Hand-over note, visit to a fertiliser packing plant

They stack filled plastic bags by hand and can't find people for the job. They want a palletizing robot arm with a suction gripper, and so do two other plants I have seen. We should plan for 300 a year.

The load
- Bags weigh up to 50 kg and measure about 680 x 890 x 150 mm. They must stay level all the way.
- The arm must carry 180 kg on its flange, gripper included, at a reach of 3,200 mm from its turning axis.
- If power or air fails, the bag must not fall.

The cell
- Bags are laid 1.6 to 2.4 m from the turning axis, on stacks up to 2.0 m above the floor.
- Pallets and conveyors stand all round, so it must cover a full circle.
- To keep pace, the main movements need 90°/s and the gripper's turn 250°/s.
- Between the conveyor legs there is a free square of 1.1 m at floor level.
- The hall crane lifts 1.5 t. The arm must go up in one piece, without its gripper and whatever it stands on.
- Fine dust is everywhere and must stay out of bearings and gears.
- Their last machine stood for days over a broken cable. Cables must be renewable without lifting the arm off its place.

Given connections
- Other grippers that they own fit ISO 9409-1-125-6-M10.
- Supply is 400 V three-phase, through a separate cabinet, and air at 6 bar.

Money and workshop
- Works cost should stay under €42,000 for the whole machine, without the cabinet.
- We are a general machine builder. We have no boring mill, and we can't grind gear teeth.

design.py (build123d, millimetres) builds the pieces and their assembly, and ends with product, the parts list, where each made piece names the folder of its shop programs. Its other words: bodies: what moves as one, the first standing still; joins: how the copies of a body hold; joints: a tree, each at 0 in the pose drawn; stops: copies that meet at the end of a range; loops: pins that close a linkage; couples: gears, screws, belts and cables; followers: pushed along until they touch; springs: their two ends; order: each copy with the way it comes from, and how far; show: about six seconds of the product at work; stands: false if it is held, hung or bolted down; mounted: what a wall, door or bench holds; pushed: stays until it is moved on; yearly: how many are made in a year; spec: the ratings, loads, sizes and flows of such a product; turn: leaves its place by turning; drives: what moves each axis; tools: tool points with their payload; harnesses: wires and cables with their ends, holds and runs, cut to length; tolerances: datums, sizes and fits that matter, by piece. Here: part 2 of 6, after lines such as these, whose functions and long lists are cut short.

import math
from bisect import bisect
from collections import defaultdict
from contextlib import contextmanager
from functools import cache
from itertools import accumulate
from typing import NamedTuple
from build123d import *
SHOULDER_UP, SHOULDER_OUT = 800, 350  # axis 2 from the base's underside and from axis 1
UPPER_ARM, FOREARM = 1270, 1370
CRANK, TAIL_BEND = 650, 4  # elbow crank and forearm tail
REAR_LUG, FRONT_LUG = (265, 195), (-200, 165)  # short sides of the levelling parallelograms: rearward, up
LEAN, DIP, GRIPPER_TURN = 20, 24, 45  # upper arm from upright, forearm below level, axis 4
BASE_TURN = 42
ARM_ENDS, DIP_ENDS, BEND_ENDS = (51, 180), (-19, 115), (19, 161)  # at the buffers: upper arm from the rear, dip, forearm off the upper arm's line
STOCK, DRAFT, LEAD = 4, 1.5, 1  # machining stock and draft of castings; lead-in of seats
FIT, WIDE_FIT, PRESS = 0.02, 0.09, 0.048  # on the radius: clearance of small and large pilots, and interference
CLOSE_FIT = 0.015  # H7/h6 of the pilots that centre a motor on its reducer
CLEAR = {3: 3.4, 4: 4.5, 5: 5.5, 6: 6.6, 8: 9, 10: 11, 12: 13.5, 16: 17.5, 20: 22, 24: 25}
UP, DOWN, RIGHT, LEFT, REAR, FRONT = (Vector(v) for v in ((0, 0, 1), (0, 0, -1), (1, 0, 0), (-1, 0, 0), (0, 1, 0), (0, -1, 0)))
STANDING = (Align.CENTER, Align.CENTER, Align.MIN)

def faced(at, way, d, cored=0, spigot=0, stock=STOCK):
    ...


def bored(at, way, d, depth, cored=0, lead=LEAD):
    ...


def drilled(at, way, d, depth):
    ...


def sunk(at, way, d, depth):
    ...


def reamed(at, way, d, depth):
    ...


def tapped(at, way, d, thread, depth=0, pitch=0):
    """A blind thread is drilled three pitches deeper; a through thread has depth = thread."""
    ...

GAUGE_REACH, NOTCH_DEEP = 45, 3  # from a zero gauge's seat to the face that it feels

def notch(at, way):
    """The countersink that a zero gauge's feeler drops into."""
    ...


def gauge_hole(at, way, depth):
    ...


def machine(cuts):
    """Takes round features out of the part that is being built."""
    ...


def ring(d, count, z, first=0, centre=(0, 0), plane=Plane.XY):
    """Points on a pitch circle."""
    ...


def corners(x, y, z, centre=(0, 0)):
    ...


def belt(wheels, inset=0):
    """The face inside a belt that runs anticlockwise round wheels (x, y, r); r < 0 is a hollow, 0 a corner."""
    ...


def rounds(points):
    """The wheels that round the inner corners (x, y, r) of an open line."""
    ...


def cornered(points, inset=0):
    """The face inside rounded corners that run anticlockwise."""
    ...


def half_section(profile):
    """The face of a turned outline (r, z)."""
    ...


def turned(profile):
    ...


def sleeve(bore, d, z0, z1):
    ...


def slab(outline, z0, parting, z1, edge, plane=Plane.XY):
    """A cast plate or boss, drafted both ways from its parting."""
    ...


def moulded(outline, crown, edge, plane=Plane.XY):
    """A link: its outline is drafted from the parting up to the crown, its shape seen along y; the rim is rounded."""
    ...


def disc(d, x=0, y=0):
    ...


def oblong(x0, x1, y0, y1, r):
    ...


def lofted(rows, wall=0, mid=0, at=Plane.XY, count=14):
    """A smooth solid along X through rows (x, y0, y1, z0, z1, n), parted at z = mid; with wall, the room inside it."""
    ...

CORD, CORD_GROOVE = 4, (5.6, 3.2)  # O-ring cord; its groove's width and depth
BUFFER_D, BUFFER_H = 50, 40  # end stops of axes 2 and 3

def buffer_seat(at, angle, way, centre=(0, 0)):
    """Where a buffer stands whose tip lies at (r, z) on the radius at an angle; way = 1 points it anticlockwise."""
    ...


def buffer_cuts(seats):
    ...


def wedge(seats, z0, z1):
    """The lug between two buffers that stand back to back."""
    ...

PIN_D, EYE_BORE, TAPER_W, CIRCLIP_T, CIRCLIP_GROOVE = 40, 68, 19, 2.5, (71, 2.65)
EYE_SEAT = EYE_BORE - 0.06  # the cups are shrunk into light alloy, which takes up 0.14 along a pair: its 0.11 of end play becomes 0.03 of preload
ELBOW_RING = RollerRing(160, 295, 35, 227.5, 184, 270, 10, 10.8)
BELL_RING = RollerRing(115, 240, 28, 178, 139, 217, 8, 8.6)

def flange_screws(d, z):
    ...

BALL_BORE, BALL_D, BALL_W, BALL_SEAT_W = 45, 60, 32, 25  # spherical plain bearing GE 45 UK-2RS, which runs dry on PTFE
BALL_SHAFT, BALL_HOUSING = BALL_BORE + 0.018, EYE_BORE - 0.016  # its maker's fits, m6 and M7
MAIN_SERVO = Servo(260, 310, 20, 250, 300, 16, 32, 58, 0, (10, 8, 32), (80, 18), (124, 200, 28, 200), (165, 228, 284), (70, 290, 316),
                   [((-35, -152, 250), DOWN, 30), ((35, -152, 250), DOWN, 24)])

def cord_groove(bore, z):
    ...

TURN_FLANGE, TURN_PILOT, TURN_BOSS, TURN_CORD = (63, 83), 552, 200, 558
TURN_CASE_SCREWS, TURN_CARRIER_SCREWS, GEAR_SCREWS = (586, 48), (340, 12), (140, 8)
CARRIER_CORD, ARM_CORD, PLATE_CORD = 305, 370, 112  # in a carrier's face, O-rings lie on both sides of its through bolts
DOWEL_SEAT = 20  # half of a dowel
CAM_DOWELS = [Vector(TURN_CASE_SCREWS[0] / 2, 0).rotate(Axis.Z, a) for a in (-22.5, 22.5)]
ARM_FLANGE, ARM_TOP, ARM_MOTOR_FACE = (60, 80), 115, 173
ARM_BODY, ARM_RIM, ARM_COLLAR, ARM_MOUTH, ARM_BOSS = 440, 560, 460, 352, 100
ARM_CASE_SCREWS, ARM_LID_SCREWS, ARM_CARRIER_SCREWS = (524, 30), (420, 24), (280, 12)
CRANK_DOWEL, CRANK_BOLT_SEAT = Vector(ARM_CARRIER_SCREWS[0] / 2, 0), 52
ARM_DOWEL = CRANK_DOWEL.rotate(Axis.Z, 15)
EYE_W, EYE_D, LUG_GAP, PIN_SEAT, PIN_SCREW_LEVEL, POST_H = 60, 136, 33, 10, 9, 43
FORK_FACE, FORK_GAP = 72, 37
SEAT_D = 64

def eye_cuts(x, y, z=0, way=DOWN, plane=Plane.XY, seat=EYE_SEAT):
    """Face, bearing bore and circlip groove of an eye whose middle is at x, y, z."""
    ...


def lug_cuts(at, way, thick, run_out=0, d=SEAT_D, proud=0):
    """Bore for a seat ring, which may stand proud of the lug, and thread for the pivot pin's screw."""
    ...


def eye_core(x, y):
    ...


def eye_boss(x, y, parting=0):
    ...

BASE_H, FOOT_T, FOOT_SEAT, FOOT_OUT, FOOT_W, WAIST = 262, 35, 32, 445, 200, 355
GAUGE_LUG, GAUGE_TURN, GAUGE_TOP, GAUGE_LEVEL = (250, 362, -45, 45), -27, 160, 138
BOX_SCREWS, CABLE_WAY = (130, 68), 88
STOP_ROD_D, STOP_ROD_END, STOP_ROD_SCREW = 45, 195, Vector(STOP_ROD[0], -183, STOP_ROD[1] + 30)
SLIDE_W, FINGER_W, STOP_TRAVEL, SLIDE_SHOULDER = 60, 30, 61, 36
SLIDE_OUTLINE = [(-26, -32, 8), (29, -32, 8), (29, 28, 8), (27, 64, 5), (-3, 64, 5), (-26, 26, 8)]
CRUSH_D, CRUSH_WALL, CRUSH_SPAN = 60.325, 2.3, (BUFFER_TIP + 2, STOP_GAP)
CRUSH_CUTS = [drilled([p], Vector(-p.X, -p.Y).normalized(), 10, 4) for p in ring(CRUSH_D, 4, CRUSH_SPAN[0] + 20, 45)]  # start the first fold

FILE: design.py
SLIDE_CUTS = [bored([(0, 0, SLIDE_W / 2)], DOWN, STOP_ROD_D, SLIDE_W)]
STOP_ROD_TIP = [(STOP_ROD_D / 2 - 0.04, STOP_ROD_END - LEAD), (STOP_ROD_D / 2 - LEAD, STOP_ROD_END), (0, STOP_ROD_END)]
STOP_ROD_PROFILE = [(r, -z) for r, z in STOP_ROD_TIP[::-1]] + STOP_ROD_TIP
STOP_ROD_CUTS = [drilled([(0, STOP_ROD_D / 2, -STOP_ROD_SCREW.Y)], FRONT, 8.2, STOP_ROD_D)]
CAM_FOOT, CAM_H, CAM_W, CAM_FINGER = 35, 77, 26, (282, 316, -FINGER_W / 2, FINGER_W / 2, 3)
CAM_ROOT, CAM_ROOT_H = [(286, -38, 4), (298, -38, 4), (312, -16, 4), (312, 16, 4), (298, 38, 4), (286, 38, 4)], 12  # the finger's buttress, between the screws
CAM_SCREWS = [side * (11.25 + 7.5 * k) for side in (-1, 1) for k in range(3)]
CAM_RIM = TURN_CASE_SCREWS[0] / 2 + 1 + CAM_W / 2
CAM_CUTS = [drilled([Vector(TURN_CASE_SCREWS[0] / 2, 0, -CAM_FOOT).rotate(Axis.Z, a) for a in CAM_SCREWS], UP, CLEAR[12], CAM_FOOT),
            reamed([p + DOWN * CAM_FOOT for p in CAM_DOWELS], UP, 12, CAM_FOOT)]
CAM_NOTCH = notch(*(v.rotate(Axis.Z, BASE_TURN + GAUGE_TURN) for v in (Vector(CAM_RIM, 0, GAUGE_TOP + GAUGE_LEVEL - BASE_H - TURN_FLANGE[0]), LEFT)))


def make_stop_rod():
    with BuildPart() as rod:
        revolve(half_section(STOP_ROD_PROFILE), Axis.Z)
        machine(STOP_ROD_CUTS)
    return rod.part


def make_stop_slide():
    with BuildPart() as slide:
        extrude(belt(SLIDE_OUTLINE), SLIDE_W / 2, both=True)
        with Locations((0, SLIDE_SHOULDER, FINGER_W / 2 + 15), (0, SLIDE_SHOULDER, -FINGER_W / 2 - 15)):
            Box(120, 40, 30, align=(Align.CENTER, Align.MIN, Align.CENTER), mode=Mode.SUBTRACT)
        machine(SLIDE_CUTS)
    return slide.part


def make_crush_tube():
    with BuildPart() as tube:
        revolve(half_section(sleeve(CRUSH_D - 2 * CRUSH_WALL, CRUSH_D, *CRUSH_SPAN)), Axis.Z)
        machine(CRUSH_CUTS)
    return tube.part


def cam_foot():
    with BuildSketch() as foot:
        SlotArc(Edge.make_circle(CAM_RIM - CAM_W / 2, Plane.XY.rotated((0, 0, -CAM_SCREWS[-1])), 0, 2 * CAM_SCREWS[-1]), CAM_W)
    return foot.face()


def make_stop_cam():
    with BuildPart() as cam:
        extrude(cam_foot(), CAM_FOOT, dir=DOWN)
        extrude(Pos(0, 0, -CAM_FOOT) * belt(CAM_ROOT), CAM_ROOT_H, dir=DOWN)
        extrude(Pos(0, 0, -CAM_FOOT) * oblong(*CAM_FINGER), CAM_H - CAM_FOOT, dir=DOWN)
        machine([*CAM_CUTS, CAM_NOTCH])
    return cam.part


# ---------------------------------------------------------------- column: z = 0 is its underside; side views lie in Plane.YZ
COLUMN_LEVEL = BASE_H + TURN_FLANGE[1]
SHOULDER_AT = (-SHOULDER_OUT, SHOULDER_UP - COLUMN_LEVEL)
SHOULDER_SIDE = Plane((0, *SHOULDER_AT), x_dir=REAR, z_dir=RIGHT)
FAR_FACE, FAR_WALL, NEAR_WALL, NEAR_FACE, SLOT = -150, -115, 170, 212, (-85, 115)
COLUMN_WALL, CEILING, DECK, CHEEK_BACK, CHEEK_TOP, NOTCH, CRADLE = 22, 45, 70, -55, 306, 45, 292
CHEEK = [(0, 0, 295), (60, -350, 50), (255, -360, 40), (395, 20, -100), (250, 190, 85), (110, 140, 175)]
RING_R, RANGE_LEVEL, RANGE_SECTOR = 308, 14, (35, 205)
RANGE_SCREWS = [RIGHT.rotate(Axis.Z, RANGE_SECTOR[0] + 10 + 37.5 * k) for k in range(5)]  # between the reducer's screws
FOOT_RING = [(272, -STOCK), (RING_R, -STOCK), (RING_R, 52), (304, 60), (290, DECK), (0, DECK), (0, CEILING), (264, CEILING), (272, CEILING - 6)]
TRUNK = [(52, -296, 280, -296, 296, 2), (100, -372, 280, -274, 296, 2.3), (160, -462, 280, -215, 280, 3), (215, -538, 280, -200, 262, 4),
         (270, -588, 280, -198, 240, 5), (340, -594, 280, -196, 220, 6)]  # z; y from, to; -x from, to; fullness
TRUNK_AXES = Plane((0, 0, 0), x_dir=UP, z_dir=LEFT)
TRUNK_TOP = 200
ANVIL = [(-183, -258, 16), (-105, -293, 21)]
REAR_STOP, CRANK_STOPS = -88, (-128, -92)  # angles of the buffers' tips on the upper arm and on the crank
SHOULDER_GAUGE = Vector(312, 103).rotate(Axis.Z, REAR_STOP)
SHOULDER_NOTCH = tuple(SHOULDER_GAUGE.rotate(Axis.Z, 90 + LEAN))[:2]
ANVILS = [(REAR_STOP + ARM_ENDS[0], (288, 340, -60, 0), -212, -135), (CRANK_STOPS[0] + DIP_ENDS[0] + TAIL_BEND, (223, 278, -60, 0), 98, 180),
          (CRANK_STOPS[1] + DIP_ENDS[1] + TAIL_BEND, (223, 278, 0, 60), 98, 180)]  # angle of the face; plan along it; x from, to
BALANCER_FACE, BALANCER_LEVER, BALANCER_AT = -294, 280, (440, 400)  # the upper arm's ear; the trunnions
MODULE, GEAR_TEETH, PINION_TEETH = 3, 132, 22
TURN_MOTOR_ANGLE = 27.5
TURN_MOTOR_AT = Vector(MODULE * (GEAR_TEETH + PINION_TEETH) / 2, 0).rotate(Axis.Z, TURN_MOTOR_ANGLE)
MOTOR_PAD, MOTOR_PLATE_PILOT, MOTOR_PLATE_SCREWS = 74, 96, (140, 6)
TUBE_D = 100
CONDUIT_D, CONDUIT_CLIP_AT = 70, (-96, -245, 250)
COLUMN_OIL_PLUGS = [(-120, 200, MOTOR_PAD), (-215, 40, MOTOR_PAD)]
SHELF_SCREWS = [Vector(284, 0, MOTOR_PAD).rotate(Axis.Z, 80 + 12 * k) for k in range(8)]
SHELF_DOWELS = [Vector(-150, 90, MOTOR_PAD), Vector(0, 225, MOTOR_PAD)]
SHELF_PADS = [*SHELF_SCREWS, *SHELF_DOWELS, Vector(-70, 90, MOTOR_PAD)]
DECK_PADS = [*map(Vector, COLUMN_OIL_PLUGS), *SHELF_PADS]
on_shoulder = lambda x, at=(0, 0): SHOULDER_SIDE.from_local_coords((*at, x))
COLUMN_CUTS = [
    faced([(0, 0, 0)], UP, 630, 544), bored([(0, 0, 0)], UP, TURN_PILOT, 9, 544),
    tapped(ring(*TURN_CASE_SCREWS, 0, 3.75), UP, 12, 28),
    bored([(0, 0, CEILING)], UP, TUBE_D, DECK - CEILING + 1, TUBE_D - 2 * STOCK),
    faced([on_shoulder(NEAR_FACE)], LEFT, 590, ARM_BODY - 2 * STOCK), faced([on_shoulder(NEAR_FACE, REAR_LUG)], LEFT, 120),
    bored([on_shoulder(NEAR_FACE)], LEFT, ARM_BODY, NEAR_FACE - NEAR_WALL + 1, ARM_BODY - 2 * STOCK),
    tapped(ring(*ARM_CASE_SCREWS, NEAR_FACE, plane=SHOULDER_SIDE), LEFT, 12, 28), *lug_cuts(on_shoulder(NEAR_FACE, REAR_LUG), LEFT, NEAR_FACE - NEAR_WALL, d=PIN_D),
    sunk(ring(*ARM_CARRIER_SCREWS, FAR_WALL + 1, plane=SHOULDER_SIDE), LEFT, 42, 3), reamed([on_shoulder(FAR_FACE, (ARM_DOWEL.X, -ARM_DOWEL.Y))], RIGHT, 16, DOWEL_SEAT + 1),
    faced([on_shoulder(FAR_FACE)], RIGHT, 390, ARM_BOSS - 2 * STOCK), bored([on_shoulder(FAR_FACE)], RIGHT, ARM_BOSS, 12, ARM_BOSS - 2 * STOCK),
    drilled(ring(*ARM_CARRIER_SCREWS, FAR_FACE, plane=SHOULDER_SIDE), RIGHT, CLEAR[16], FAR_WALL - FAR_FACE),
    faced([TURN_MOTOR_AT + UP * MOTOR_PAD], DOWN, 190, 82), bored([TURN_MOTOR_AT + UP * MOTOR_PAD], DOWN, MOTOR_PLATE_PILOT, 9, 82),
    tapped([p + TURN_MOTOR_AT for p in ring(*MOTOR_PLATE_SCREWS, MOTOR_PAD)], DOWN, 10, 20),
    sunk([p + UP * STOCK for p in DECK_PADS], DOWN, 42, STOCK), tapped(COLUMN_OIL_PLUGS, DOWN, 18, 16, MOTOR_PAD - CEILING + 1, 1.5),
    tapped(SHELF_SCREWS, DOWN, 16, 27), reamed(SHELF_DOWELS, DOWN, 12, DOWEL_SEAT), tapped([CONDUIT_CLIP_AT], LEFT, 6, 14),
    sunk([on_shoulder(FAR_FACE - STOCK, SHOULDER_NOTCH)], RIGHT, 42, STOCK)]
COLUMN_JIG_CUTS = [notch(on_shoulder(FAR_FACE, SHOULDER_NOTCH), RIGHT), *(tapped([way * RING_R + UP * RANGE_LEVEL], -way, 6, 13) for way in RANGE_SCREWS)]


def trunk(wall):
    """The flared trunk, cut back behind the cheeks and round the upper arm's ring; with wall, its room."""
    with BuildPart() as flare:
        add(lofted(TRUNK, wall, at=TRUNK_AXES))
        with Locations((0, CHEEK_BACK - 6 - wall, 0)):
            Box(800, 500, 900, align=(Align.CENTER, Align.MIN, Align.CENTER), mode=Mode.SUBTRACT)
        with BuildSketch(SHOULDER_SIDE.offset(FAR_WALL + 4 if wall else FAR_FACE + 16)):
            Circle(CRADLE + 8 + wall)
            with Locations((0, TRUNK_TOP - SHOULDER_AT[1] - wall)):
                Rectangle(900, 400, align=(Align.CENTER, Align.MIN))
        extrude(amount=-300, mode=Mode.SUBTRACT)
    return flare.part


@cache
def column_casting():
    with BuildPart() as column:
        add(slab(belt(CHEEK), FAR_FACE + STOCK, 0, NEAR_FACE - STOCK, 10, SHOULDER_SIDE))
        split(bisect_by=Plane.XY.offset(SHOULDER_AT[1] + CHEEK_TOP), keep=Keep.BOTTOM)  # flats to stand on in the first set-up
        add(trunk(0))
        add(slab(belt(ANVIL), -205, -100, -100, 5, SHOULDER_SIDE))
        add(slab(belt(CHEEK, COLUMN_WALL), FAR_WALL, 0, NEAR_WALL, 10, SHOULDER_SIDE), mode=Mode.SUBTRACT)
        add(trunk(COLUMN_WALL), mode=Mode.SUBTRACT)
        extrude(Plane.XZ * oblong(*SLOT, SHOULDER_AT[1] + NOTCH, 900, 50), 700, mode=Mode.SUBTRACT)
        extrude(Plane.XZ * oblong(*SLOT, 0, 900, 0), SHOULDER_OUT - 150, mode=Mode.SUBTRACT)
        revolve(half_section(FOOT_RING), Axis.Z)
        for angle, plan, x0, x1 in ANVILS:
            extrude(SHOULDER_SIDE.offset(x0) * Rot(0, 0, angle) * oblong(*plan, 4), x1 - x0)
        for at, d, x0, x1 in (((0, 0), ARM_RIM + 4, NEAR_FACE - 8, NEAR_FACE + STOCK), (REAR_LUG, 104, NEAR_FACE - 8, NEAR_FACE + STOCK),
                              ((0, 0), 370, FAR_FACE - STOCK, FAR_FACE + 8), (SHOULDER_NOTCH, 36, FAR_FACE - STOCK, FAR_FACE + 8)):
            extrude(SHOULDER_SIDE.offset(x0) * disc(d, *at), x1 - x0)
        extrude(Plane.YZ.offset(CONDUIT_CLIP_AT[0]) * disc(30, *CONDUIT_CLIP_AT[1:]), -24)
        for at, d in ((TURN_MOTOR_AT, 176), *((p, 36) for p in DECK_PADS)):
            extrude(Pos(0, 0, CEILING) * disc(d, at.X, at.Y), MOTOR_PAD + STOCK - CEILING)
        machine([drilled([on_shoulder(NEAR_FACE + STOCK)], LEFT, ARM_BODY - 2 * STOCK, 60), drilled([on_shoulder(FAR_FACE - STOCK)], RIGHT, ARM_BOSS - 2 * STOCK, 50),
                 drilled([(0, 0, DECK)], DOWN, TUBE_D - 2 * STOCK, 30), drilled([TURN_MOTOR_AT + UP * 80], DOWN, 82, 38)])  # cored openings
    return column.part


def make_column():
    with BuildPart() as column:
        add(column_casting())
        machine(COLUMN_CUTS + COLUMN_JIG_CUTS)
    return column.part


# Balancer: three coil springs between a plate on the rod and the drum's lid
DRUM_R, DRUM_WALL, DRUM_BACK, DRUM_MOUTH, DRUM_FLANGE, DRUM_PILOT, DRUM_SCREWS = 160, 8, -192, 404, 174, 310, (329, 12)
TRUNNION_EYE = 200  # from the drum's middle to the middle of each cheek
TRUNNION_ROOT, TRUNNION_LENGTH = TRUNNION_EYE - (CIRCLIP_T + BALL_SEAT_W + BALL_W) / 2, BALL_W + 2
TRUNNION_D, TRUNNION_END = BALL_SHAFT, TRUNNION_ROOT + TRUNNION_LENGTH
TRUNNION = [(0, 145), (44, 145), (38, 161), (29, 166), (27, TRUNNION_END + STOCK - 1), (0, TRUNNION_END + STOCK - 1)]
DRUM_BELT = [(DRUM_R, 62), (DRUM_R + 4, 68), (DRUM_R + 4, 90), (DRUM_R, 96)]  # the core follows it, and keeps the wall even
DRUM = [(0, DRUM_BACK - STOCK), (DRUM_R - 16, DRUM_BACK - STOCK), (DRUM_R, DRUM_BACK + 12), *DRUM_BELT,
        (DRUM_R, DRUM_MOUTH - 44), (DRUM_FLANGE, DRUM_MOUTH - 26), (DRUM_FLANGE, DRUM_MOUTH + STOCK), (0, DRUM_MOUTH + STOCK)]
DRUM_ROOM = [(0, DRUM_BACK - STOCK), (30, DRUM_BACK - STOCK), (30, DRUM_BACK + 9), (DRUM_R - 20, DRUM_BACK + 9), (DRUM_R - DRUM_WALL, DRUM_BACK + 21),
             *((r - DRUM_WALL, z) for r, z in DRUM_BELT), (DRUM_R - DRUM_WALL, DRUM_MOUTH + STOCK), (0, DRUM_MOUTH + STOCK)]
DRUM_VENTS = drilled(ring(240, 6, DRUM_BACK, plane=Plane.YZ), RIGHT, CLEAR[6], 9)  # vent and drain the drum, and hold it while its mouth is machined
DRUM_CUTS = [faced([(DRUM_MOUTH, 0, 0)], LEFT, 2 * DRUM_FLANGE + 20, 296), bored([(DRUM_MOUTH, 0, 0)], LEFT, DRUM_PILOT, 6, 2 * (DRUM_R - DRUM_WALL)),
             tapped(ring(*DRUM_SCREWS, DRUM_MOUTH, 15, plane=Plane.YZ), LEFT, 8, 17),
             faced([(DRUM_BACK, 0, 0)], RIGHT, 2 * DRUM_R, 60), bored([(DRUM_BACK, 0, 0)], RIGHT, EYE_SEAT, 9.5, 60), DRUM_VENTS,
             *(cut for way in (UP, DOWN) for cut in (faced([-way * TRUNNION_END], way, 80), faced([-way * TRUNNION_ROOT], way, 80, 0, TRUNNION_D, TRUNNION_LENGTH)))]
SPRING_STEP, SPRING_PLATE_T, DRUM_LID_T = 6, 12, 16
# The coils lie one in another, wound right and left by turns, 20 N/mm in all. Their shear stress is 480 MPa at most, 34 % of the tensile strength,
# and a move from upright to 70 degrees forward swings it by 310. The spring maker also grinds their ends, shot-peens and presets them: the shop has no such steps
COILS = {"Outer spring": dict(wire=18, outer=294, active_coils=5.5, free_length=606), "Inner spring": dict(wire=15, outer=248, active_coils=6.5, free_length=596),
         "Core spring": dict(wire=12.5, outer=208, active_coils=7.5, free_length=576)}
SPRING_STEPS = [(coil["outer"] / 2 - coil["wire"] - play, k * SPRING_STEP + z) for k, coil in enumerate(COILS.values())
                for play, z in ((1, 0), (1, SPRING_STEP - 1), (2, SPRING_STEP))]
SPRING_BOSS = len(COILS) * SPRING_STEP
LID_SEAT, LID_FRONT = DRUM_MOUTH - 4, DRUM_MOUTH + DRUM_LID_T
PULL_ROD_D, PULL_ROD_LENGTH, ROD_EYE_FLAT, ROD_BUSH, GUIDE_R, GUIDE_SPAN = 40, 588, 80, (44, 40), 30, (216, LID_FRONT + 6)
DRUM_LID = [(GUIDE_R, LID_SEAT - SPRING_BOSS), *((r, LID_SEAT - z) for r, z in SPRING_STEPS[::-1]), (DRUM_PILOT / 2 - LEAD, LID_SEAT),
            (DRUM_PILOT / 2 - WIDE_FIT, LID_SEAT + LEAD), (DRUM_PILOT / 2 - WIDE_FIT, DRUM_MOUTH), (DRUM_FLANGE, DRUM_MOUTH), (DRUM_FLANGE, LID_FRONT - 2),
            (DRUM_FLANGE - 2, LID_FRONT), (GUIDE_R + LEAD, LID_FRONT), (GUIDE_R, LID_FRONT - LEAD)]
DRUM_LID_CUTS = [drilled(ring(*DRUM_SCREWS, LID_FRONT, 15), DOWN, CLEAR[8], DRUM_LID_T)]
SPRING_PLATE = [(8.75, -SPRING_PLATE_T), (146, -SPRING_PLATE_T), (147, 1 - SPRING_PLATE_T), (147, 0), *SPRING_STEPS, (PULL_ROD_D / 2 + LEAD, SPRING_BOSS),
                (PULL_ROD_D / 2, SPRING_BOSS - LEAD), (PULL_ROD_D / 2, 0), (8.75, 0)]
WIPER = (PULL_ROD_D, 50, 7)
FRONT_BUSH = LID_SEAT - SPRING_BOSS - 18  # the front bush lies behind the lid, whose press fit narrows the guide's bore
BUSH_SEAT = [(PULL_ROD_D / 2 + 1, ROD_BUSH[1]), (ROD_BUSH[0] / 2, ROD_BUSH[1]), (ROD_BUSH[0] / 2, LEAD), (ROD_BUSH[0] / 2 + LEAD, 0)]
ROD_GUIDE = [*((r, GUIDE_SPAN[0] + z) for r, z in BUSH_SEAT), (GUIDE_R - 1.2, GUIDE_SPAN[0]), (GUIDE_R - 0.2, GUIDE_SPAN[0] + 1), (GUIDE_R - 0.2, LID_SEAT - SPRING_BOSS - 2),
             (GUIDE_R + PRESS, LID_SEAT - SPRING_BOSS), (GUIDE_R + PRESS, LID_FRONT), (GUIDE_R + 4, LID_FRONT), (GUIDE_R + 4, GUIDE_SPAN[1]),
             (WIPER[1] / 2 + LEAD, GUIDE_SPAN[1]), (WIPER[1] / 2, GUIDE_SPAN[1] - LEAD), (WIPER[1] / 2, GUIDE_SPAN[1] - WIPER[2]),
             (BUSH_SEAT[-1][0], GUIDE_SPAN[1] - WIPER[2]), *((r, FRONT_BUSH - z) for r, z in BUSH_SEAT[::-1])]
PULL_ROD = [(0, -26), (9, -26), (10, -25), (10, -3), (8.8, -3), (8.8, 0), (PULL_ROD_D / 2 - LEAD, 0), (PULL_ROD_D / 2 - 0.03, LEAD),
            (PULL_ROD_D / 2 - 0.03, PULL_ROD_LENGTH - LEAD), (PULL_ROD_D / 2 - LEAD, PULL_ROD_LENGTH), (0, PULL_ROD_LENGTH)]
PULL_ROD_CUTS = [tapped([(0, 0, PULL_ROD_LENGTH)], DOWN, 16, 28)]
ROD_EYE = [(0, 0, 50), (ROD_EYE_FLAT - 4, -22, 4), (ROD_EYE_FLAT - 4, 22, 4)]
ROD_EYE_CUTS = [eye_cuts(0, 0)[1]._replace(cored=0), eye_cuts(0, 0)[2], tapped([(ROD_EYE_FLAT, 0, 0)], LEFT, 20, 29, pitch=1.5),
                *(faced([way * (6 - EYE_W / 2)], way, 196, spigot=96, stock=6) for way in (UP, DOWN))]  # the shank clears the upper arm's ear


@cache
def balancer_drum_casting():
    with BuildPart() as drum:
        add(Plane.YZ * turned(DRUM))
        add([Rot(turn, 0, 0) * turned(TRUNNION) for turn in (0, 180)])
        add(Plane.YZ * turned(DRUM_ROOM), mode=Mode.SUBTRACT)
    return drum.part


def make_balancer_drum():
    with BuildPart() as drum:
        add(balancer_drum_casting())
        machine(DRUM_CUTS)
        ends = drum.edges().group_by(Axis.Z)
        chamfer(ends[0] + ends[-1], LEAD)
    return drum.part


def make_drum_lid():
    with BuildPart() as lid:
        revolve(half_section(DRUM_LID), Axis.Z)
        machine(DRUM_LID_CUTS)
    return lid.part


def make_pull_rod():
    with BuildPart() as rod:
        revolve(half_section(PULL_ROD), Axis.Z)
        machine(PULL_ROD_CUTS)
    return rod.part


def make_rod_eye():
    with BuildPart() as eye:
        extrude(belt(ROD_EYE), EYE_W / 2, both=True)
        machine(ROD_EYE_CUTS)
    return eye.part


def make_rod_guide():
    return turned(ROD_GUIDE)


def make_spring_plate():
    return turned(SPRING_PLATE)


# Rear shelf, in the column's plan, and the two cheeks that carry the balancer's trunnions
BALANCER_PLANE, SHELF_T = BALANCER_FACE - LUG_GAP, 50
SHELF_TOP = MOTOR_PAD + SHELF_T
SHELF = [(-273, 82, 28), (-70, 90, 24), (49, 280, 24), (20, 420, -112), (-108, 542, 16), (-546, 542, 16), (-546, 338, 16)]
CHEEK_FOOT, CHEEK_SCREWS, CHEEK_DOWELS = SHELF_TOP - BALANCER_AT[1], (-80, 0, 80), (-40, 40)
CHEEK_HOLES, CHEEK_PINS = ([[Vector(BALANCER_PLANE + side * TRUNNION_EYE, BALANCER_AT[0] + y, MOTOR_PAD) for y in row] for side in (1, -1)]
                           for row in (CHEEK_SCREWS, CHEEK_DOWELS))
SHELF_CUTS = [reamed(sum(CHEEK_PINS, SHELF_DOWELS), UP, 12, SHELF_T), drilled(SHELF_SCREWS, UP, CLEAR[16], SHELF_T),
              drilled(sum(CHEEK_HOLES, []), UP, CLEAR[16], SHELF_T), bored([Vector(COLUMN_OIL_PLUGS[0]) + UP * SHELF_T], DOWN, 48, SHELF_T + 0.5, lead=0)]
TRUNNION_CHEEK = [(-102, CHEEK_FOOT + 4, 8), (102, CHEEK_FOOT + 4, 8), (100, CHEEK_FOOT + 40, 10), (0, 0, 62), (-100, CHEEK_FOOT + 40, 10)]
CHEEK_POCKET = [(-58, CHEEK_FOOT + 72, 22), (58, CHEEK_FOOT + 72, 22), (36, -102, 22), (-36, -102, 22)]
CHEEK_RESTS = [(0, 50), (-78, CHEEK_FOOT + 24), (78, CHEEK_FOOT + 24)]  # it lies on them while its eye is bored
CHEEK_TOOLING = drilled([(x, y, 10) for x, y, _ in CHEEK_POCKET], DOWN, CLEAR[6], 20)  # place and hold it there
CHEEK_CUTS = [*eye_cuts(0, 0, seat=BALL_HOUSING), tapped([(x, CHEEK_FOOT, 0) for x in CHEEK_SCREWS], REAR, 16, 38),
              reamed([(x, CHEEK_FOOT, 0) for x in CHEEK_DOWELS], REAR, 12, DOWEL_SEAT)]


def rear_shelf_casting():
    return slab(belt(SHELF), MOTOR_PAD - STOCK, MOTOR_PAD - STOCK, SHELF_TOP + STOCK, 3)


def make_rear_shelf():
    with BuildPart() as shelf:
        add(rear_shelf_casting())
        split(bisect_by=Plane.XY.offset(MOTOR_PAD))
        split(bisect_by=Plane.XY.offset(SHELF_TOP), keep=Keep.BOTTOM)
        machine(SHELF_CUTS)
    return shelf.part


@cache
def trunnion_cheek_outside():
    with BuildPart() as cheek:
        add(slab(belt(TRUNNION_CHEEK), -24, 0, 24, 5))
        add([slab(belt(CHEEK_POCKET), 10, 25, 25, 8), slab(belt(CHEEK_POCKET), -25, -25, -10, 8)], mode=Mode.SUBTRACT)
        add([eye_boss(0, 0), *(slab(disc(18, *at), -EYE_W / 2 - 1, -20, -20, 0) for at in CHEEK_RESTS)])
    return cheek.part


def make_trunnion_cheek():
    with BuildPart() as cheek:
        add(trunnion_cheek_outside())
        add(eye_core(0, 0), mode=Mode.SUBTRACT)
        split(bisect_by=Plane((0, CHEEK_FOOT, 0), z_dir=REAR))
        machine([*CHEEK_CUTS, CHEEK_TOOLING])
    return cheek.part


# Drive of axis 1
TUBE_TOP = DECK + 14
CABLE_TUBE = [(TUBE_D / 2 - 3, -96), (TUBE_D / 2 - 1.5, -96), (TUBE_D / 2 - 0.03, -92), (TUBE_D / 2 - 0.03, CEILING), (TUBE_D / 2 + PRESS, CEILING + 1),
              (TUBE_D / 2 + PRESS, DECK), (63, DECK), (63, TUBE_TOP), (CABLE_WAY / 2 + 1, TUBE_TOP), (CABLE_WAY / 2, TUBE_TOP - 1), (CABLE_WAY / 2, -88)]
CABLE_TUBE_CUTS = [tapped(flange_screws(CONDUIT_D, TUBE_TOP), DOWN, 6, TUBE_TOP - DECK, TUBE_TOP - DECK)]
GEAR_W, GEAR_WEB = 30, 14
GEAR_TIP, PINION_TIP = MODULE * (GEAR_TEETH + 2) / 2, MODULE * (PINION_TEETH + 2) / 2
GEAR_BLANK = [(61, 0), (GEAR_TIP - 1, 0), (GEAR_TIP, 1), (GEAR_TIP, GEAR_W - 1), (GEAR_TIP - 1, GEAR_W), (180, GEAR_W), (174, GEAR_WEB), (60, GEAR_WEB), (60, 1)]
GEAR_CUTS = [drilled(ring(*GEAR_SCREWS, GEAR_WEB), DOWN, CLEAR[10], GEAR_WEB)]
PINION_LEVEL, PINION_W, PINION_H, BACKLASH = 3, 34, 85, 0.15
PINION_FLOOR, PINION_SEAT = 35, 13  # the motor's shaft ends on the floor, and a screw in its centre hole pulls the pinion against it
PINION_BLANK = [(10, 0), (PINION_TIP - 1, 0), (PINION_TIP, 1), (PINION_TIP, PINION_W), (28, PINION_W), (28, 58), (38, 58), (40, 64), (40, PINION_H),
                (17, PINION_H), (16, PINION_H - 1), (16, PINION_FLOOR + 6), (20, PINION_FLOOR + 6), (20, PINION_FLOOR), (CLEAR[12] / 2, PINION_FLOOR),
                (CLEAR[12] / 2, PINION_SEAT), (10, PINION_SEAT)]
MOTOR_PLATE_T, MOTOR_PLATE = 22, (-130, 180, -130, 130)
TRAY_SCREWS = [(162, y, MOTOR_PLATE_T) for y in (-90, -30, 30)]
MOTOR_PLATE_CUTS = [bored([(0, 0, MOTOR_PLATE_T)], DOWN, MAIN_SERVO.spigot, 5), bored([(0, 0, MOTOR_PLATE_T - 5)], DOWN, 100, 13),
                    bored([(0, 0, 4)], DOWN, 84, 12, lead=0), tapped(ring(MAIN_SERVO.circle, 4, MOTOR_PLATE_T, 45), DOWN, MAIN_SERVO.screw, MOTOR_PLATE_T, MOTOR_PLATE_T),
                    sunk(ring(*MOTOR_PLATE_SCREWS, MOTOR_PLATE_T - 5), DOWN, 18, 10), drilled(ring(*MOTOR_PLATE_SCREWS, 7), DOWN, CLEAR[10], 7),
                    tapped(TRAY_SCREWS, DOWN, 8, MOTOR_PLATE_T, MOTOR_PLATE_T)]


def tooth_gaps(teeth):
    """The gaps of a 20 degree involute wheel."""
    pitch = MODULE * teeth / 2
    base, root = pitch * math.cos(math.radians(20)), pitch - 1.25 * MODULE
    roll = lambda r: math.tan(a := math.acos(min(base / r, 1))) - a
    half = lambda r: math.degrees((math.pi * MODULE / 2 + BACKLASH) / (2 * pitch) + roll(r) - roll(pitch))
    radii = [root + 2.4 * MODULE * k / 6 for k in range(7)]
    a, b = ([Vector(r, 0).rotate(Axis.Z, side * half(r)) for r in radii] for side in (-1, 1))
    gap = Face(Wire([Edge.make_spline(a), Edge.make_line(a[-1], b[-1]), Edge.make_spline(b[::-1]), Edge.make_line(b[0], a[0])]))
    return [Rot(0, 0, 360 * (k + 0.5) / teeth) * gap for k in range(teeth)]


def make_centre_gear():
    with BuildPart() as gear:
        revolve(half_section(GEAR_BLANK), Axis.Z)
        extrude(tooth_gaps(GEAR_TEETH), GEAR_W, dir=UP, mode=Mode.SUBTRACT)
        machine(GEAR_CUTS)
    return gear.part


def make_pinion():
    with BuildPart() as pinion:
        revolve(half_section(PINION_BLANK), Axis.Z)
        extrude(tooth_gaps(PINION_TEETH), PINION_W, dir=UP, mode=Mode.SUBTRACT)
        with Locations((0, 0, PINION_FLOOR + 1)):
            Box(MAIN_SERVO.shaft / 2 + 3.3, MAIN_SERVO.key[0], PINION_H, align=(Align.MIN, Align.CENTER, Align.MIN), mode=Mode.SUBTRACT)  # DIN 6885
    return pinion.part


def make_motor_plate():
    with BuildPart() as plate:
        extrude(oblong(*MOTOR_PLATE, 24), MOTOR_PLATE_T)
        extrude(disc(MOTOR_PLATE_PILOT - 2 * FIT), -7)
        machine([*MOTOR_PLATE_CUTS, cord_groove(PLATE_CORD, CORD_GROOVE[1])])
    return plate.part


# Motor flange of axis 3: z = 0 lies on the reducer
LID_H, LID_RIM, LID_PAD, SEAL_LEVEL = ARM_MOTOR_FACE - ARM_TOP, 18, 138, 42
LID = [(172, -6 - STOCK), (180, -6 - STOCK), (181, -STOCK), (231, -STOCK), (230, LID_RIM + STOCK), (194, LID_RIM + STOCK), (192, 30), (186, 35), (26, 35), (26, 26),
       (122, 26), (132, 20), (160, -6 - STOCK)]
LID_OIL_PLUGS = ring(320, 2, 33, 90)


def motor_seat_cuts(face, way):
    """Pilot, seal seat, shaft hole and threads for a main motor whose face lies at z = face."""
    level = lambda deep: [(0, 0, face + way.Z * deep)]
    return [bored(level(0), way, MAIN_SERVO.spigot, 5, 52), bored(level(5), way, 72, LID_H - SEAL_LEVEL - 5, 52),
            bored(level(LID_H - SEAL_LEVEL), way, 60, 17, 52, lead=0), tapped(ring(MAIN_SERVO.circle, 4, face, 45), way, MAIN_SERVO.screw, 24)]


LID_CUTS = [faced([(0, 0, 0)], UP, 470, spigot=ARM_MOUTH - 2 * CLOSE_FIT, stock=6 + STOCK), faced([(0, 0, -6)], UP, 370, 300),
            faced([(0, 0, LID_H)], DOWN, 380, 52), faced([(0, 0, LID_RIM)], DOWN, 470, spigot=392), *motor_seat_cuts(LID_H, DOWN),
            drilled(ring(*ARM_LID_SCREWS, LID_RIM), DOWN, CLEAR[12], LID_RIM),
            sunk([p + UP * 3 for p in LID_OIL_PLUGS], DOWN, 26, 3), tapped(LID_OIL_PLUGS, DOWN, 18, 16, 42, 1.5)]


@cache
def motor_flange_casting():
    with BuildPart() as flange:
        revolve(half_section(LID), Axis.Z)
        add(slab(oblong(-LID_PAD, LID_PAD, -LID_PAD, LID_PAD, 32), 30, 30, LID_H + STOCK, 6))
        Hole(26)
    return flange.part


def make_motor_flange():
    with BuildPart() as flange:
        add(motor_flange_casting())
        machine(LID_CUTS)
    return flange.part


# ---------------------------------------------------------------- links: x runs from pivot to pivot, z along the pivots
# Upper arm: a hollow box, dog-legged toward the elbow
ARM_PLAN = [(-280, -482, 30), (560, -498, 2200), (UPPER_ARM - 20, -322, 900), (UPPER_ARM + 220, -315, 30), (UPPER_ARM + 220, -150, 30),
            (UPPER_ARM - 30, -152, 1200), (290, -278, 1500), (-280, -280, 30)]
ARM_SIDE, ARM_EDGE = [(0, -5, 208), (UPPER_ARM, -4, 154)], 40
ARM_WALL = 14
ROOT_FACE, ROOT_MOTOR_FACE = FAR_FACE - ARM_FLANGE[1], FAR_FACE - ARM_MOTOR_FACE
ROOT_RING = [(0, -215), (282, -215), (282, -254), (276, -262), (260, -268), (252, -284), (220, -296), (210, -330), (0, -330)]
ROOT_CORE = [(0, -530), (183, -530), (181, ROOT_MOTOR_FACE - STOCK), (26, ROOT_MOTOR_FACE - STOCK), (26, -291), (125, -291), (135, -280), (168, -276), (174, -261),
             (226, -261), (226, ROOT_FACE + STOCK), (345, ROOT_FACE + STOCK), (345, -150), (0, -150)]

FLANK, BELL_SEAT = 103, 103  # the forearm's bearing seats from its middle
HEAD_FACE, HEAD_SEAT, COVER_FACE, COVER_D, COVER_SCREWS = -FLANK - ELBOW_RING.width, -170, -320, 256, (236, 6)
HEAD_RING = [(0, -330), (131, -330), (138, -280), (138, -176), (128, -156), (116, -146), (111, -143), (108, -120), (0, -120)]
# Inside the head, a pad leads the bearing's seat into the walls, and a collar walls the cover's recess all round. At full reach and load,
# 13 kN along the arm and 1.8 kN m from axis 1 stress the head to 35 MPa at its notches, against a fatigue strength of 55
HEAD_PAD = [(0, -100), (250, -100), (250, -190), (165, -196), (0, -196)]
HEAD_COLLAR = [(0, -400), (185, -400), (185, -352), (168, -328), (160, -304), (148, -294), (0, -294)]
HEAD_CORE = [(0, -370), (137, -370), (136, COVER_FACE - STOCK), (106, COVER_FACE - STOCK), (106, -300), (116, -290), (116, -200),
             (107, -186), (106, HEAD_SEAT - 3), (60, HEAD_SEAT - 3), (60, HEAD_FACE + 6), (114, HEAD_FACE + 6), (114, -90), (0, -90)]
HOOD_FACE = Plane((540, 0, -205), x_dir=RIGHT.rotate(Axis.Y, -35), z_dir=UP.rotate(Axis.Y, -35))
HOOD, HOOD_W, HOOD_SCREWS = [(470, -272, 12), (700, -262, 12), (598, -176, 12)], 210, (46, 70)
FRONT_STOP = 41  # angle of the shoulder buffer's seat
BUFFER_FACE = Plane(Vector(308, 0, -192).rotate(Axis.Z, FRONT_STOP), x_dir=UP, z_dir=REAR.rotate(Axis.Z, FRONT_STOP))
# A buttress behind the front lug runs out on the root ring, clear of the reducer's rim; the rear lug's foot joins the balancer's ear
BUTTRESS, BUTTRESS_SPAN, BUTTRESS_CLEAR = [(240, -2, 0), (215, -120, 0), (276, -120, 8), (324, -60, 20), (324, -2, 0)], (-266, -172), 286
REAR_BUFFER, REAR_STOP_LUG = buffer_seat((313, -186), REAR_STOP, -1), [(236, -286, 0), (340, -280, 20), (340, -158, 4), (288, -158, 4), (288, -233, 0), (236, -233, 0)]
REAR_LUG_W, REAR_LUG_TOE = 44, [(2, -290, 0), (BUFFER_H, -290, 0), (BUFFER_H, -214, 0), (2, -238, 0)]  # the toe passes under the buffer
BEND_STOP, BEND_STOP_R, RIB_TOP, RIB_NOTCH = 20, 215, -154, Vector(-215, -40)  # a lug on the head, between two ribs on the forearm
HEAD_BUFFERS = [buffer_seat((BEND_STOP_R, -129), 180 + way * BEND_STOP, way, (UPPER_ARM, 0)) for way in (-1, 1)]
ELBOW_GAUGE = RIB_NOTCH.rotate(Axis.Z, 90 + DIP - LEAN)
ARM_GAUGES = [SHOULDER_GAUGE + UP * (FAR_FACE - GAUGE_REACH), ELBOW_GAUGE + (UPPER_ARM, 0, RIB_TOP - GAUGE_REACH)]
GAUGE_EAR = GAUGE_REACH - 8
ARM_EARTH, ARM_PADS = (432, -32, -252), [(359, 30, -266), (336, -75, -269), (307, -61, -271)]  # bosses on the inner flank, under the hood
EARTH_FLOOR = 12  # the earth boss is cored out from behind, so that it freezes with the wall
EARTH_HOLLOW = [(0, -30), (17, -30), (9, -EARTH_FLOOR), (0, -EARTH_FLOOR)]
ARM_CUTS = [
    *(sunk([p + DOWN * STOCK], UP, 34, STOCK) for p in ARM_GAUGES), sunk([UP * STOCK + ARM_EARTH], DOWN, 40, STOCK),
    faced([(0, 0, ROOT_FACE)], DOWN, 568, 452), bored([(0, 0, ROOT_FACE)], DOWN, ARM_COLLAR, ARM_TOP - ARM_FLANGE[1], 340),
    tapped(ring(*ARM_CASE_SCREWS, ROOT_FACE), DOWN, 12, 23),
    faced([(UPPER_ARM, 0, HEAD_FACE)], DOWN, 230, spigot=ELBOW_RING.bore - 2 * WIDE_FIT, stock=6),
    drilled(ring(ELBOW_RING.inner_circle, 12, HEAD_FACE, centre=(UPPER_ARM, 0)), DOWN, CLEAR[10], HEAD_FACE - HEAD_SEAT),
    faced([(0, 0, ROOT_MOTOR_FACE)], UP, 354, 52), *motor_seat_cuts(ROOT_MOTOR_FACE, UP),
    faced([(0, -BALANCER_LEVER, BALANCER_FACE)], UP, 112, stock=8), *lug_cuts((0, -BALANCER_LEVER, BALANCER_FACE), UP, ROOT_FACE - BALANCER_FACE, run_out=12),
    faced([(UPPER_ARM, 0, COVER_FACE)], UP, 270, 212), tapped(ring(*COVER_SCREWS, COVER_FACE, centre=(UPPER_ARM, 0)), UP, 6, 14),
    sunk(ring(ELBOW_RING.inner_circle, 12, HEAD_SEAT - 8, centre=(UPPER_ARM, 0)), UP, 26, 8)]
ARM_OIL_PLUGS = ring(320, 2, ROOT_MOTOR_FACE, 90)
ARM_JIG_CUTS = [tapped([HOOD_FACE.from_local_coords(p) for p in corners(*HOOD_SCREWS, 0)], -HOOD_FACE.z_dir, 8, 17),
                tapped([BUFFER_FACE.origin], -BUFFER_FACE.z_dir, 10, 20), *buffer_cuts([REAR_BUFFER, *HEAD_BUFFERS]), *(gauge_hole(p, UP, GAUGE_EAR) for p in ARM_GAUGES),
                tapped(ARM_OIL_PLUGS, UP, 18, 16, 50, 1.5), tapped([ARM_EARTH], DOWN, 6, EARTH_FLOOR, EARTH_FLOOR)]


@cache
def upper_arm_outside():
    with BuildPart() as arm:
        add(moulded(cornered(ARM_PLAN), belt(ARM_SIDE), ARM_EDGE, Plane.XZ))
        revolve(half_section(ROOT_RING), Axis.Z)
        add(Pos(UPPER_ARM, 0) * turned(HEAD_RING))
        add(slab(belt(HOOD), -HOOD_W / 2, 0, HOOD_W / 2, 8, Plane.XZ))
        add([slab(disc(d, x, y), z - 18, z - 18, z, 2) for d, (x, y, z) in ((32, UP * STOCK + ARM_EARTH), *((22, p) for p in ARM_PADS))])
        with Locations(Plane((UPPER_ARM + 130, 0, -240), z_dir=RIGHT)):
            Cone(24, 17, 62, align=STANDING)  # the fixtures' end stop
        with BuildPart():  # the balancer's ear
            extrude(Pos(0, 0, -310) * belt([(0, -BALANCER_LEVER, 52), (0, -200, 62)]), 80)
            extrude(Plane.YZ * belt([(-340, -297, 0), (-130, -302, 0), (-130, -239, 0), (-340, -245, 0)]), 80, both=True, mode=Mode.INTERSECT)
    return arm.part


def hood_print():
    return Solid.extrude(HOOD_FACE * oblong(-62, 90, -112, 112, 0), HOOD_FACE.z_dir * 40)


def arm_lugs():
    """The lugs of the buffers, and the ears of two zero gauges."""
    front = Solid.extrude(BUFFER_FACE * belt([(-60, -45, 3), (-42, -45, 3), (-33, -26, -5), (22, -16, 5), (22, 17, 5), (-58, 17, 5)]), BUFFER_FACE.z_dir * -42)
    buttress = Rot(0, 0, FRONT_STOP) * slab(cornered(BUTTRESS), BUTTRESS_SPAN[0], ROOT_FACE, BUTTRESS_SPAN[1], 4) - make_ring(0, 2 * BUTTRESS_CLEAR, 80).moved(Pos(0, 0, ROOT_FACE))
    rear = Rot(0, 0, REAR_STOP) * Solid.extrude(Plane.XZ.offset(-BUFFER_H) * cornered(REAR_STOP_LUG), REAR * REAR_LUG_W)
    toe = Solid.extrude(Plane.XZ * cornered(REAR_STOP_LUG), REAR * BUFFER_H) & Solid.extrude(Plane.YZ * cornered(REAR_LUG_TOE), RIGHT * 400)
    rear += Rot(0, 0, REAR_STOP) * toe
    roots = Vector(314, 66).rotate(Axis.Z, REAR_STOP), ELBOW_GAUGE * 0.68 + (UPPER_ARM, 0)
    ears = [Solid.extrude(Pos(0, 0, p.Z - STOCK) * belt([(p.X, p.Y, 22), (q.X, q.Y, 24)]), UP * (STOCK + GAUGE_EAR)) for p, q in zip(ARM_GAUGES, roots)]
    return [front + buttress, rear + ears[0], ears[1], wedge(HEAD_BUFFERS, -184, -102)]


@cache
def upper_arm_core():
    with BuildPart() as core:
        add(moulded(cornered(ARM_PLAN, ARM_WALL), belt(ARM_SIDE, ARM_WALL), ARM_EDGE - ARM_WALL, Plane.XZ))
        with Locations((0, 0, -400)):
            Cylinder(198, 300, mode=Mode.SUBTRACT)  # wall round the motor
        add([Pos(UPPER_ARM, 0) * turned(pad) for pad in (HEAD_PAD, HEAD_COLLAR)], mode=Mode.SUBTRACT)
        add(Pos(ARM_EARTH) * turned(EARTH_HOLLOW))
        revolve(half_section(ROOT_CORE), Axis.Z)
        extrude(Plane.YZ.offset(140) * oblong(-75, 75, -460, -350, 25), 100)  # the motor cables' window
        add(Pos(UPPER_ARM, 0) * turned(HEAD_CORE))
        extrude(HOOD_FACE.offset(5) * oblong(-44, 52, -54, 54, 30), -95)
        add(slab(belt([(575, -262, 14), (660, -262, 14), (604, -218, 14)]), -85, 0, 85, 8, Plane.XZ))
        add(hood_print())
    return core.part


def make_upper_arm():
    with BuildPart() as arm:
        add(upper_arm_outside())
        add(upper_arm_core(), mode=Mode.SUBTRACT)
        add(arm_lugs())
        machine(ARM_CUTS + ARM_JIG_CUTS)
    return arm.part


# Elbow crank, dog-legged to clear the column's front wall; its arm widens into the hub's rim
CRANK_FACE, CRANK_PARTING = NEAR_FACE - ARM_FLANGE[0], 20
CRANK_HUB = [(152, CRANK_PARTING), (172, CRANK_PARTING), (168, CRANK_FACE + STOCK), (ARM_BOSS / 2 - STOCK, CRANK_FACE + STOCK), (ARM_BOSS / 2 - 2, 122), (136, 122), (149, 110)]
CRANK_ROWS = [(60, -150, 160, 12, 60, 5), (170, -160, 104, 12, 60, 5), (280, -150, 46, 10, 57, 5), (420, -112, 44, -4, 42, 5), (520, -84, 60, -17, 30, 5),
              (650, -60, 60, -19, 28, 5)]
CRANK_LUG = 96, 150
CRANK_BUFFERS = [buffer_seat((236, sum(CRANK_LUG) / 2), angle, way) for angle, way in zip(CRANK_STOPS, (-1, 1))]
CRANK_CUTS = [faced([(0, 0, CRANK_FACE)], DOWN, 350, ARM_BOSS - 2 * STOCK), bored([(0, 0, CRANK_FACE)], DOWN, ARM_BOSS, 31, ARM_BOSS - 2 * STOCK),
              tapped(ring(*ARM_CARRIER_SCREWS, CRANK_FACE, 15), DOWN, 16, 32, 46), reamed([CRANK_DOWEL + UP * CRANK_FACE], DOWN, 16, DOWEL_SEAT + 1), *eye_cuts(CRANK, 0)]


@cache
def crank_outside():
    with BuildPart() as crank:
        add(lofted(CRANK_ROWS, mid=CRANK_PARTING))
        with Locations((0, 0, 40)):
            Cone(156, 153, 100, mode=Mode.SUBTRACT)
        revolve(half_section(CRANK_HUB), Axis.Z)
        add([eye_boss(CRANK, 0, CRANK_PARTING), wedge(CRANK_BUFFERS, *CRANK_LUG)])
        extrude(Pos(0, 0, CRANK_LUG[0]) * Rot(0, 0, sum(CRANK_STOPS) / 2) * belt([(155, -46, 0), (212, -22, 0), (212, 22, 0), (155, 46, 0)]), CRANK_LUG[1] - CRANK_LUG[0])
    return crank.part


def make_crank():
    with BuildPart() as crank:
        add(crank_outside())
        add(eye_core(CRANK, 0), mode=Mode.SUBTRACT)
        machine(CRANK_CUTS + buffer_cuts(CRANK_BUFFERS))
    return crank.part


# Drive rod: an H section bowed rearward, with a fork at each end
ROD_BACK = rounds([(-39, -60), (340, -305, 350), (775, -292, 900), (UPPER_ARM + 30, -65)])
ROD_BELLY = rounds([(UPPER_ARM - 35, 63), (775, -197, 800), (375, -208, 250), (45, 56)])
ROD, ROD_HALF, ROD_WEB, RIM_W = [(0, 0, 72), *ROD_BACK, (UPPER_ARM, 0, 72), *ROD_BELLY], 66, 13, 22
ROD_POCKET = (320, UPPER_ARM - 260, 20)  # from, to, corner
FORK_DEEP = 290, 235


def pockets(wheels, x0, x1, corner, web, half):
    """The two hollows of an H section."""
    with BuildSketch() as hollow:
        add(belt(wheels, RIM_W) & oblong(x0, x1, -400, 400, 0))
        fillet(hollow.vertices().group_by(Axis.X)[0] + hollow.vertices().group_by(Axis.X)[-1], corner)
    return [slab(hollow.face(), web, half + 1, half + 1, 8), slab(hollow.face(), -half - 1, -half - 1, -web, 8)]


def fork_cuts(x):
    return [faced([(x, 0, FORK_FACE)], DOWN, 110), bored([(x, 0, FORK_FACE)], DOWN, EYE_SEAT, 8), bored([(x, 0, FORK_FACE - 8)], DOWN, SEAT_D, 28, 42, lead=0)]


ROD_CUTS = fork_cuts(0) + fork_cuts(UPPER_ARM)
ROD_SEATS, ROD_THREADS = zip(*(lug_cuts((x, 0, -LUG_GAP), DOWN, FORK_FACE - LUG_GAP, proud=FORK_GAP - LUG_GAP) for x in (0, UPPER_ARM)))


def fork_cores():
    cores = []
    for x, x0, x1 in ((0, -100, FORK_DEEP[0]), (UPPER_ARM, UPPER_ARM - FORK_DEEP[1], UPPER_ARM + 100)):
        with BuildPart() as core:
            extrude(Plane.XZ.offset(-100) * oblong(x0, x1, -FORK_GAP, FORK_GAP, 30), 385)
            extrude(Pos(0, 0, 30) * disc(42, x), 70)
        cores.append(core.part)
    return cores


@cache
def drive_rod_outside():
    with BuildPart() as rod:
        add(slab(belt(ROD), -ROD_HALF, 0, ROD_HALF, 12))
        add(pockets(ROD, *ROD_POCKET, ROD_WEB, ROD_HALF), mode=Mode.SUBTRACT)
        for x in (0, UPPER_ARM):
            add(slab(disc(100, x), -FORK_FACE, 0, FORK_FACE + STOCK, 2))
    return rod.part


def make_drive_rod():
    with BuildPart() as rod:
        add(drive_rod_outside())
        add(fork_cores(), mode=Mode.SUBTRACT)
        machine([*ROD_CUTS, *ROD_SEATS, *ROD_THREADS])
    return rod.part


# Levelling link, from the column to the bell crank
LINK_PLANE = NEAR_FACE + POST_H + LUG_GAP
LINK_BACK = rounds([(-25, -55), (445, -246, 700), (895, -234, 700), (UPPER_ARM + 25, -55)])
LINK_BELLY = rounds([(UPPER_ARM - 15, 58), (700, -88, 1100), (180, -36, 200), (34, 49)])
LINK, LINK_HALF, LINK_WEB = [(0, 0, 60), *LINK_BACK, (UPPER_ARM, 0, 60), *LINK_BELLY], 27, 9
LINK_POCKET, LINK_PAD = (140, UPPER_ARM - 95, 24), (600, 640, -238, -221, 6)
LINK_CUTS = eye_cuts(0, 0) + eye_cuts(UPPER_ARM, 0)


@cache
def levelling_link_outside():
    with BuildPart() as link:
        add(slab(belt(LINK), -LINK_HALF, 0, LINK_HALF, 9))
        add(pockets(LINK, *LINK_POCKET, LINK_WEB, LINK_HALF), mode=Mode.SUBTRACT)
        add([eye_boss(0, 0), eye_boss(UPPER_ARM, 0), slab(oblong(*LINK_PAD), 0, 0, LINK_HALF + 3, 2)])
    return link.part


def make_levelling_link():
    with BuildPart() as link:
        add(levelling_link_outside())
        add([eye_core(0, 0), eye_core(UPPER_ARM, 0)], mode=Mode.SUBTRACT)
        machine(LINK_CUTS)
    return link.part


# Bell crank: x points rearward, y up
BELL_IN, BELL_OUT, BELL_CAP, BELL_PARTING = 211, LINK_PLANE - LUG_GAP, 262, 241
BELL = [(0, 0, 92), (165, 28, -65), (*REAR_LUG, 82), (20, 120, 152), (*FRONT_LUG, 100), (-137, 32, -42)]
BELL_POCKET = [(0, 110, 22), (175, 150, 22), (170, 225, 22), (-75, 222, 22), (-72, 135, 22)]
STUB_D, STUB_SCREWS, STUB_SEAT, PRESSURE_DISC_T = 78, (52, 6), BELL_CAP - 19, 4.76
BELL_CUTS = [faced([(*at, BELL_IN) for at in (FRONT_LUG, (0, 0), REAR_LUG)], UP, 112), *lug_cuts((*FRONT_LUG, BELL_IN), UP, 45), bored([(0, 0, BELL_IN)], UP, STUB_D, 8),
             drilled(ring(*STUB_SCREWS, BELL_IN + 8), UP, CLEAR[8], STUB_SEAT - BELL_IN - 8),
             faced([(*FRONT_LUG, BELL_CAP), (0, 0, BELL_CAP)], DOWN, 180), faced([(*REAR_LUG, BELL_OUT)], DOWN, 112), *lug_cuts((*REAR_LUG, BELL_OUT), DOWN, BELL_OUT - BELL_IN),
             bored([(*FRONT_LUG, BELL_CAP)], DOWN, EYE_SEAT, 8), bored([(0, 0, BELL_CAP)], DOWN, EYE_SEAT, BELL_CAP - STUB_SEAT)]
PRESSURE_DISC_CUTS = [drilled(ring(*STUB_SCREWS, PRESSURE_DISC_T), DOWN, CLEAR[8], PRESSURE_DISC_T)]
STUB_FACE = BELL_SEAT + BELL_RING.width
STUB = [(0, STUB_FACE - 5), (BELL_RING.bore / 2 - LEAD, STUB_FACE - 5), (BELL_RING.bore / 2 - FIT, STUB_FACE - 4), (BELL_RING.bore / 2 - FIT, STUB_FACE), (86, STUB_FACE),
        (86, STUB_FACE + 14), (STUB_D / 2 + 5, STUB_FACE + 14), (STUB_D / 2 - FIT, STUB_FACE + 19), (STUB_D / 2 - FIT, BELL_IN + 7), (STUB_D / 2 - LEAD, BELL_IN + 8), (0, BELL_IN + 8)]
STUB_CUTS = [drilled(ring(BELL_RING.inner_circle, 12, STUB_FACE + 14), DOWN, CLEAR[8], 14), sunk(ring(BELL_RING.inner_circle, 12, STUB_FACE + 14), DOWN, 15, 5),
             tapped(ring(*STUB_SCREWS, BELL_IN + 8), DOWN, 8, 19)]


@cache
def bell_crank_casting():
    with BuildPart() as crank:
        add(slab(belt(BELL), BELL_IN + 2, BELL_PARTING, BELL_OUT - 2, 7))
        add(slab(belt(BELL_POCKET), BELL_IN, BELL_IN, BELL_OUT - 18, 8), mode=Mode.SUBTRACT)
        add(slab(disc(100, *REAR_LUG), BELL_IN - STOCK, BELL_PARTING, BELL_OUT + STOCK, 0))
        for at in ((0, 0), FRONT_LUG):
            add(slab(disc(162, *at), BELL_OUT - 6, BELL_OUT - 6, BELL_CAP + STOCK, 6))
            add(slab(disc(100, *at), BELL_IN - STOCK, BELL_IN + 6, BELL_IN + 6, 0))
            add(Pos(*at) * turned([(51, BELL_IN - 6), (76, BELL_IN - 6), (73, BELL_IN + 24), (69, BELL_IN + 28), (57, BELL_IN + 28), (53, BELL_IN + 24)]), mode=Mode.SUBTRACT)
    return crank.part


def make_bell_crank():
    with BuildPart() as crank:
        add(bell_crank_casting())
        machine(BELL_CUTS)
    return crank.part


def make_pressure_disc():
    """One washer for the six screws in the bell crank's hub"""
    return flat_plate(disc(EYE_BORE - 1), PRESSURE_DISC_T, cuts=PRESSURE_DISC_CUTS)


def make_elbow_stub():
    with BuildPart() as stub:
        revolve(half_section(STUB), Axis.Z)
        machine(STUB_CUTS)
    return stub.part


TAIL_AT = tuple(Vector(-CRANK, 0).rotate(Axis.Z, TAIL_BEND))[:2]
FOREARM_SIDE = [(*TAIL_AT, 62), *rounds([(-668, -104), (-420, -184, 1000), (200, -256, 1500), (1000, -84, 1800), (FOREARM, -80)]), (FOREARM, 0, 80),
                *rounds([(FOREARM, 80), (700, 108, 5000), (170, 152, 900), (-225, 252, 260), (-470, 36, 300), (-660, 16)])]
FOREARM_CROWN, FOREARM_EDGE = [(-760, -40, 10), (FOREARM + 130, -40, 10), (FOREARM + 130, 96, 10), (-235, 96, 600), (-520, 28, 300), (-760, 28, 10)], 24
FOREARM_WALL, WRIST_FACE, WRIST_SHIM = 10, 102, 1  # the shim is chosen to fill the gap that is left when the near pin is tight
FOREARM_PADS = [(560, -40), (640, -40), (900, 5), (1120, 35), (245, -112), (245, -156)]  # two each for the loop bracket, cable clips and the loop arm
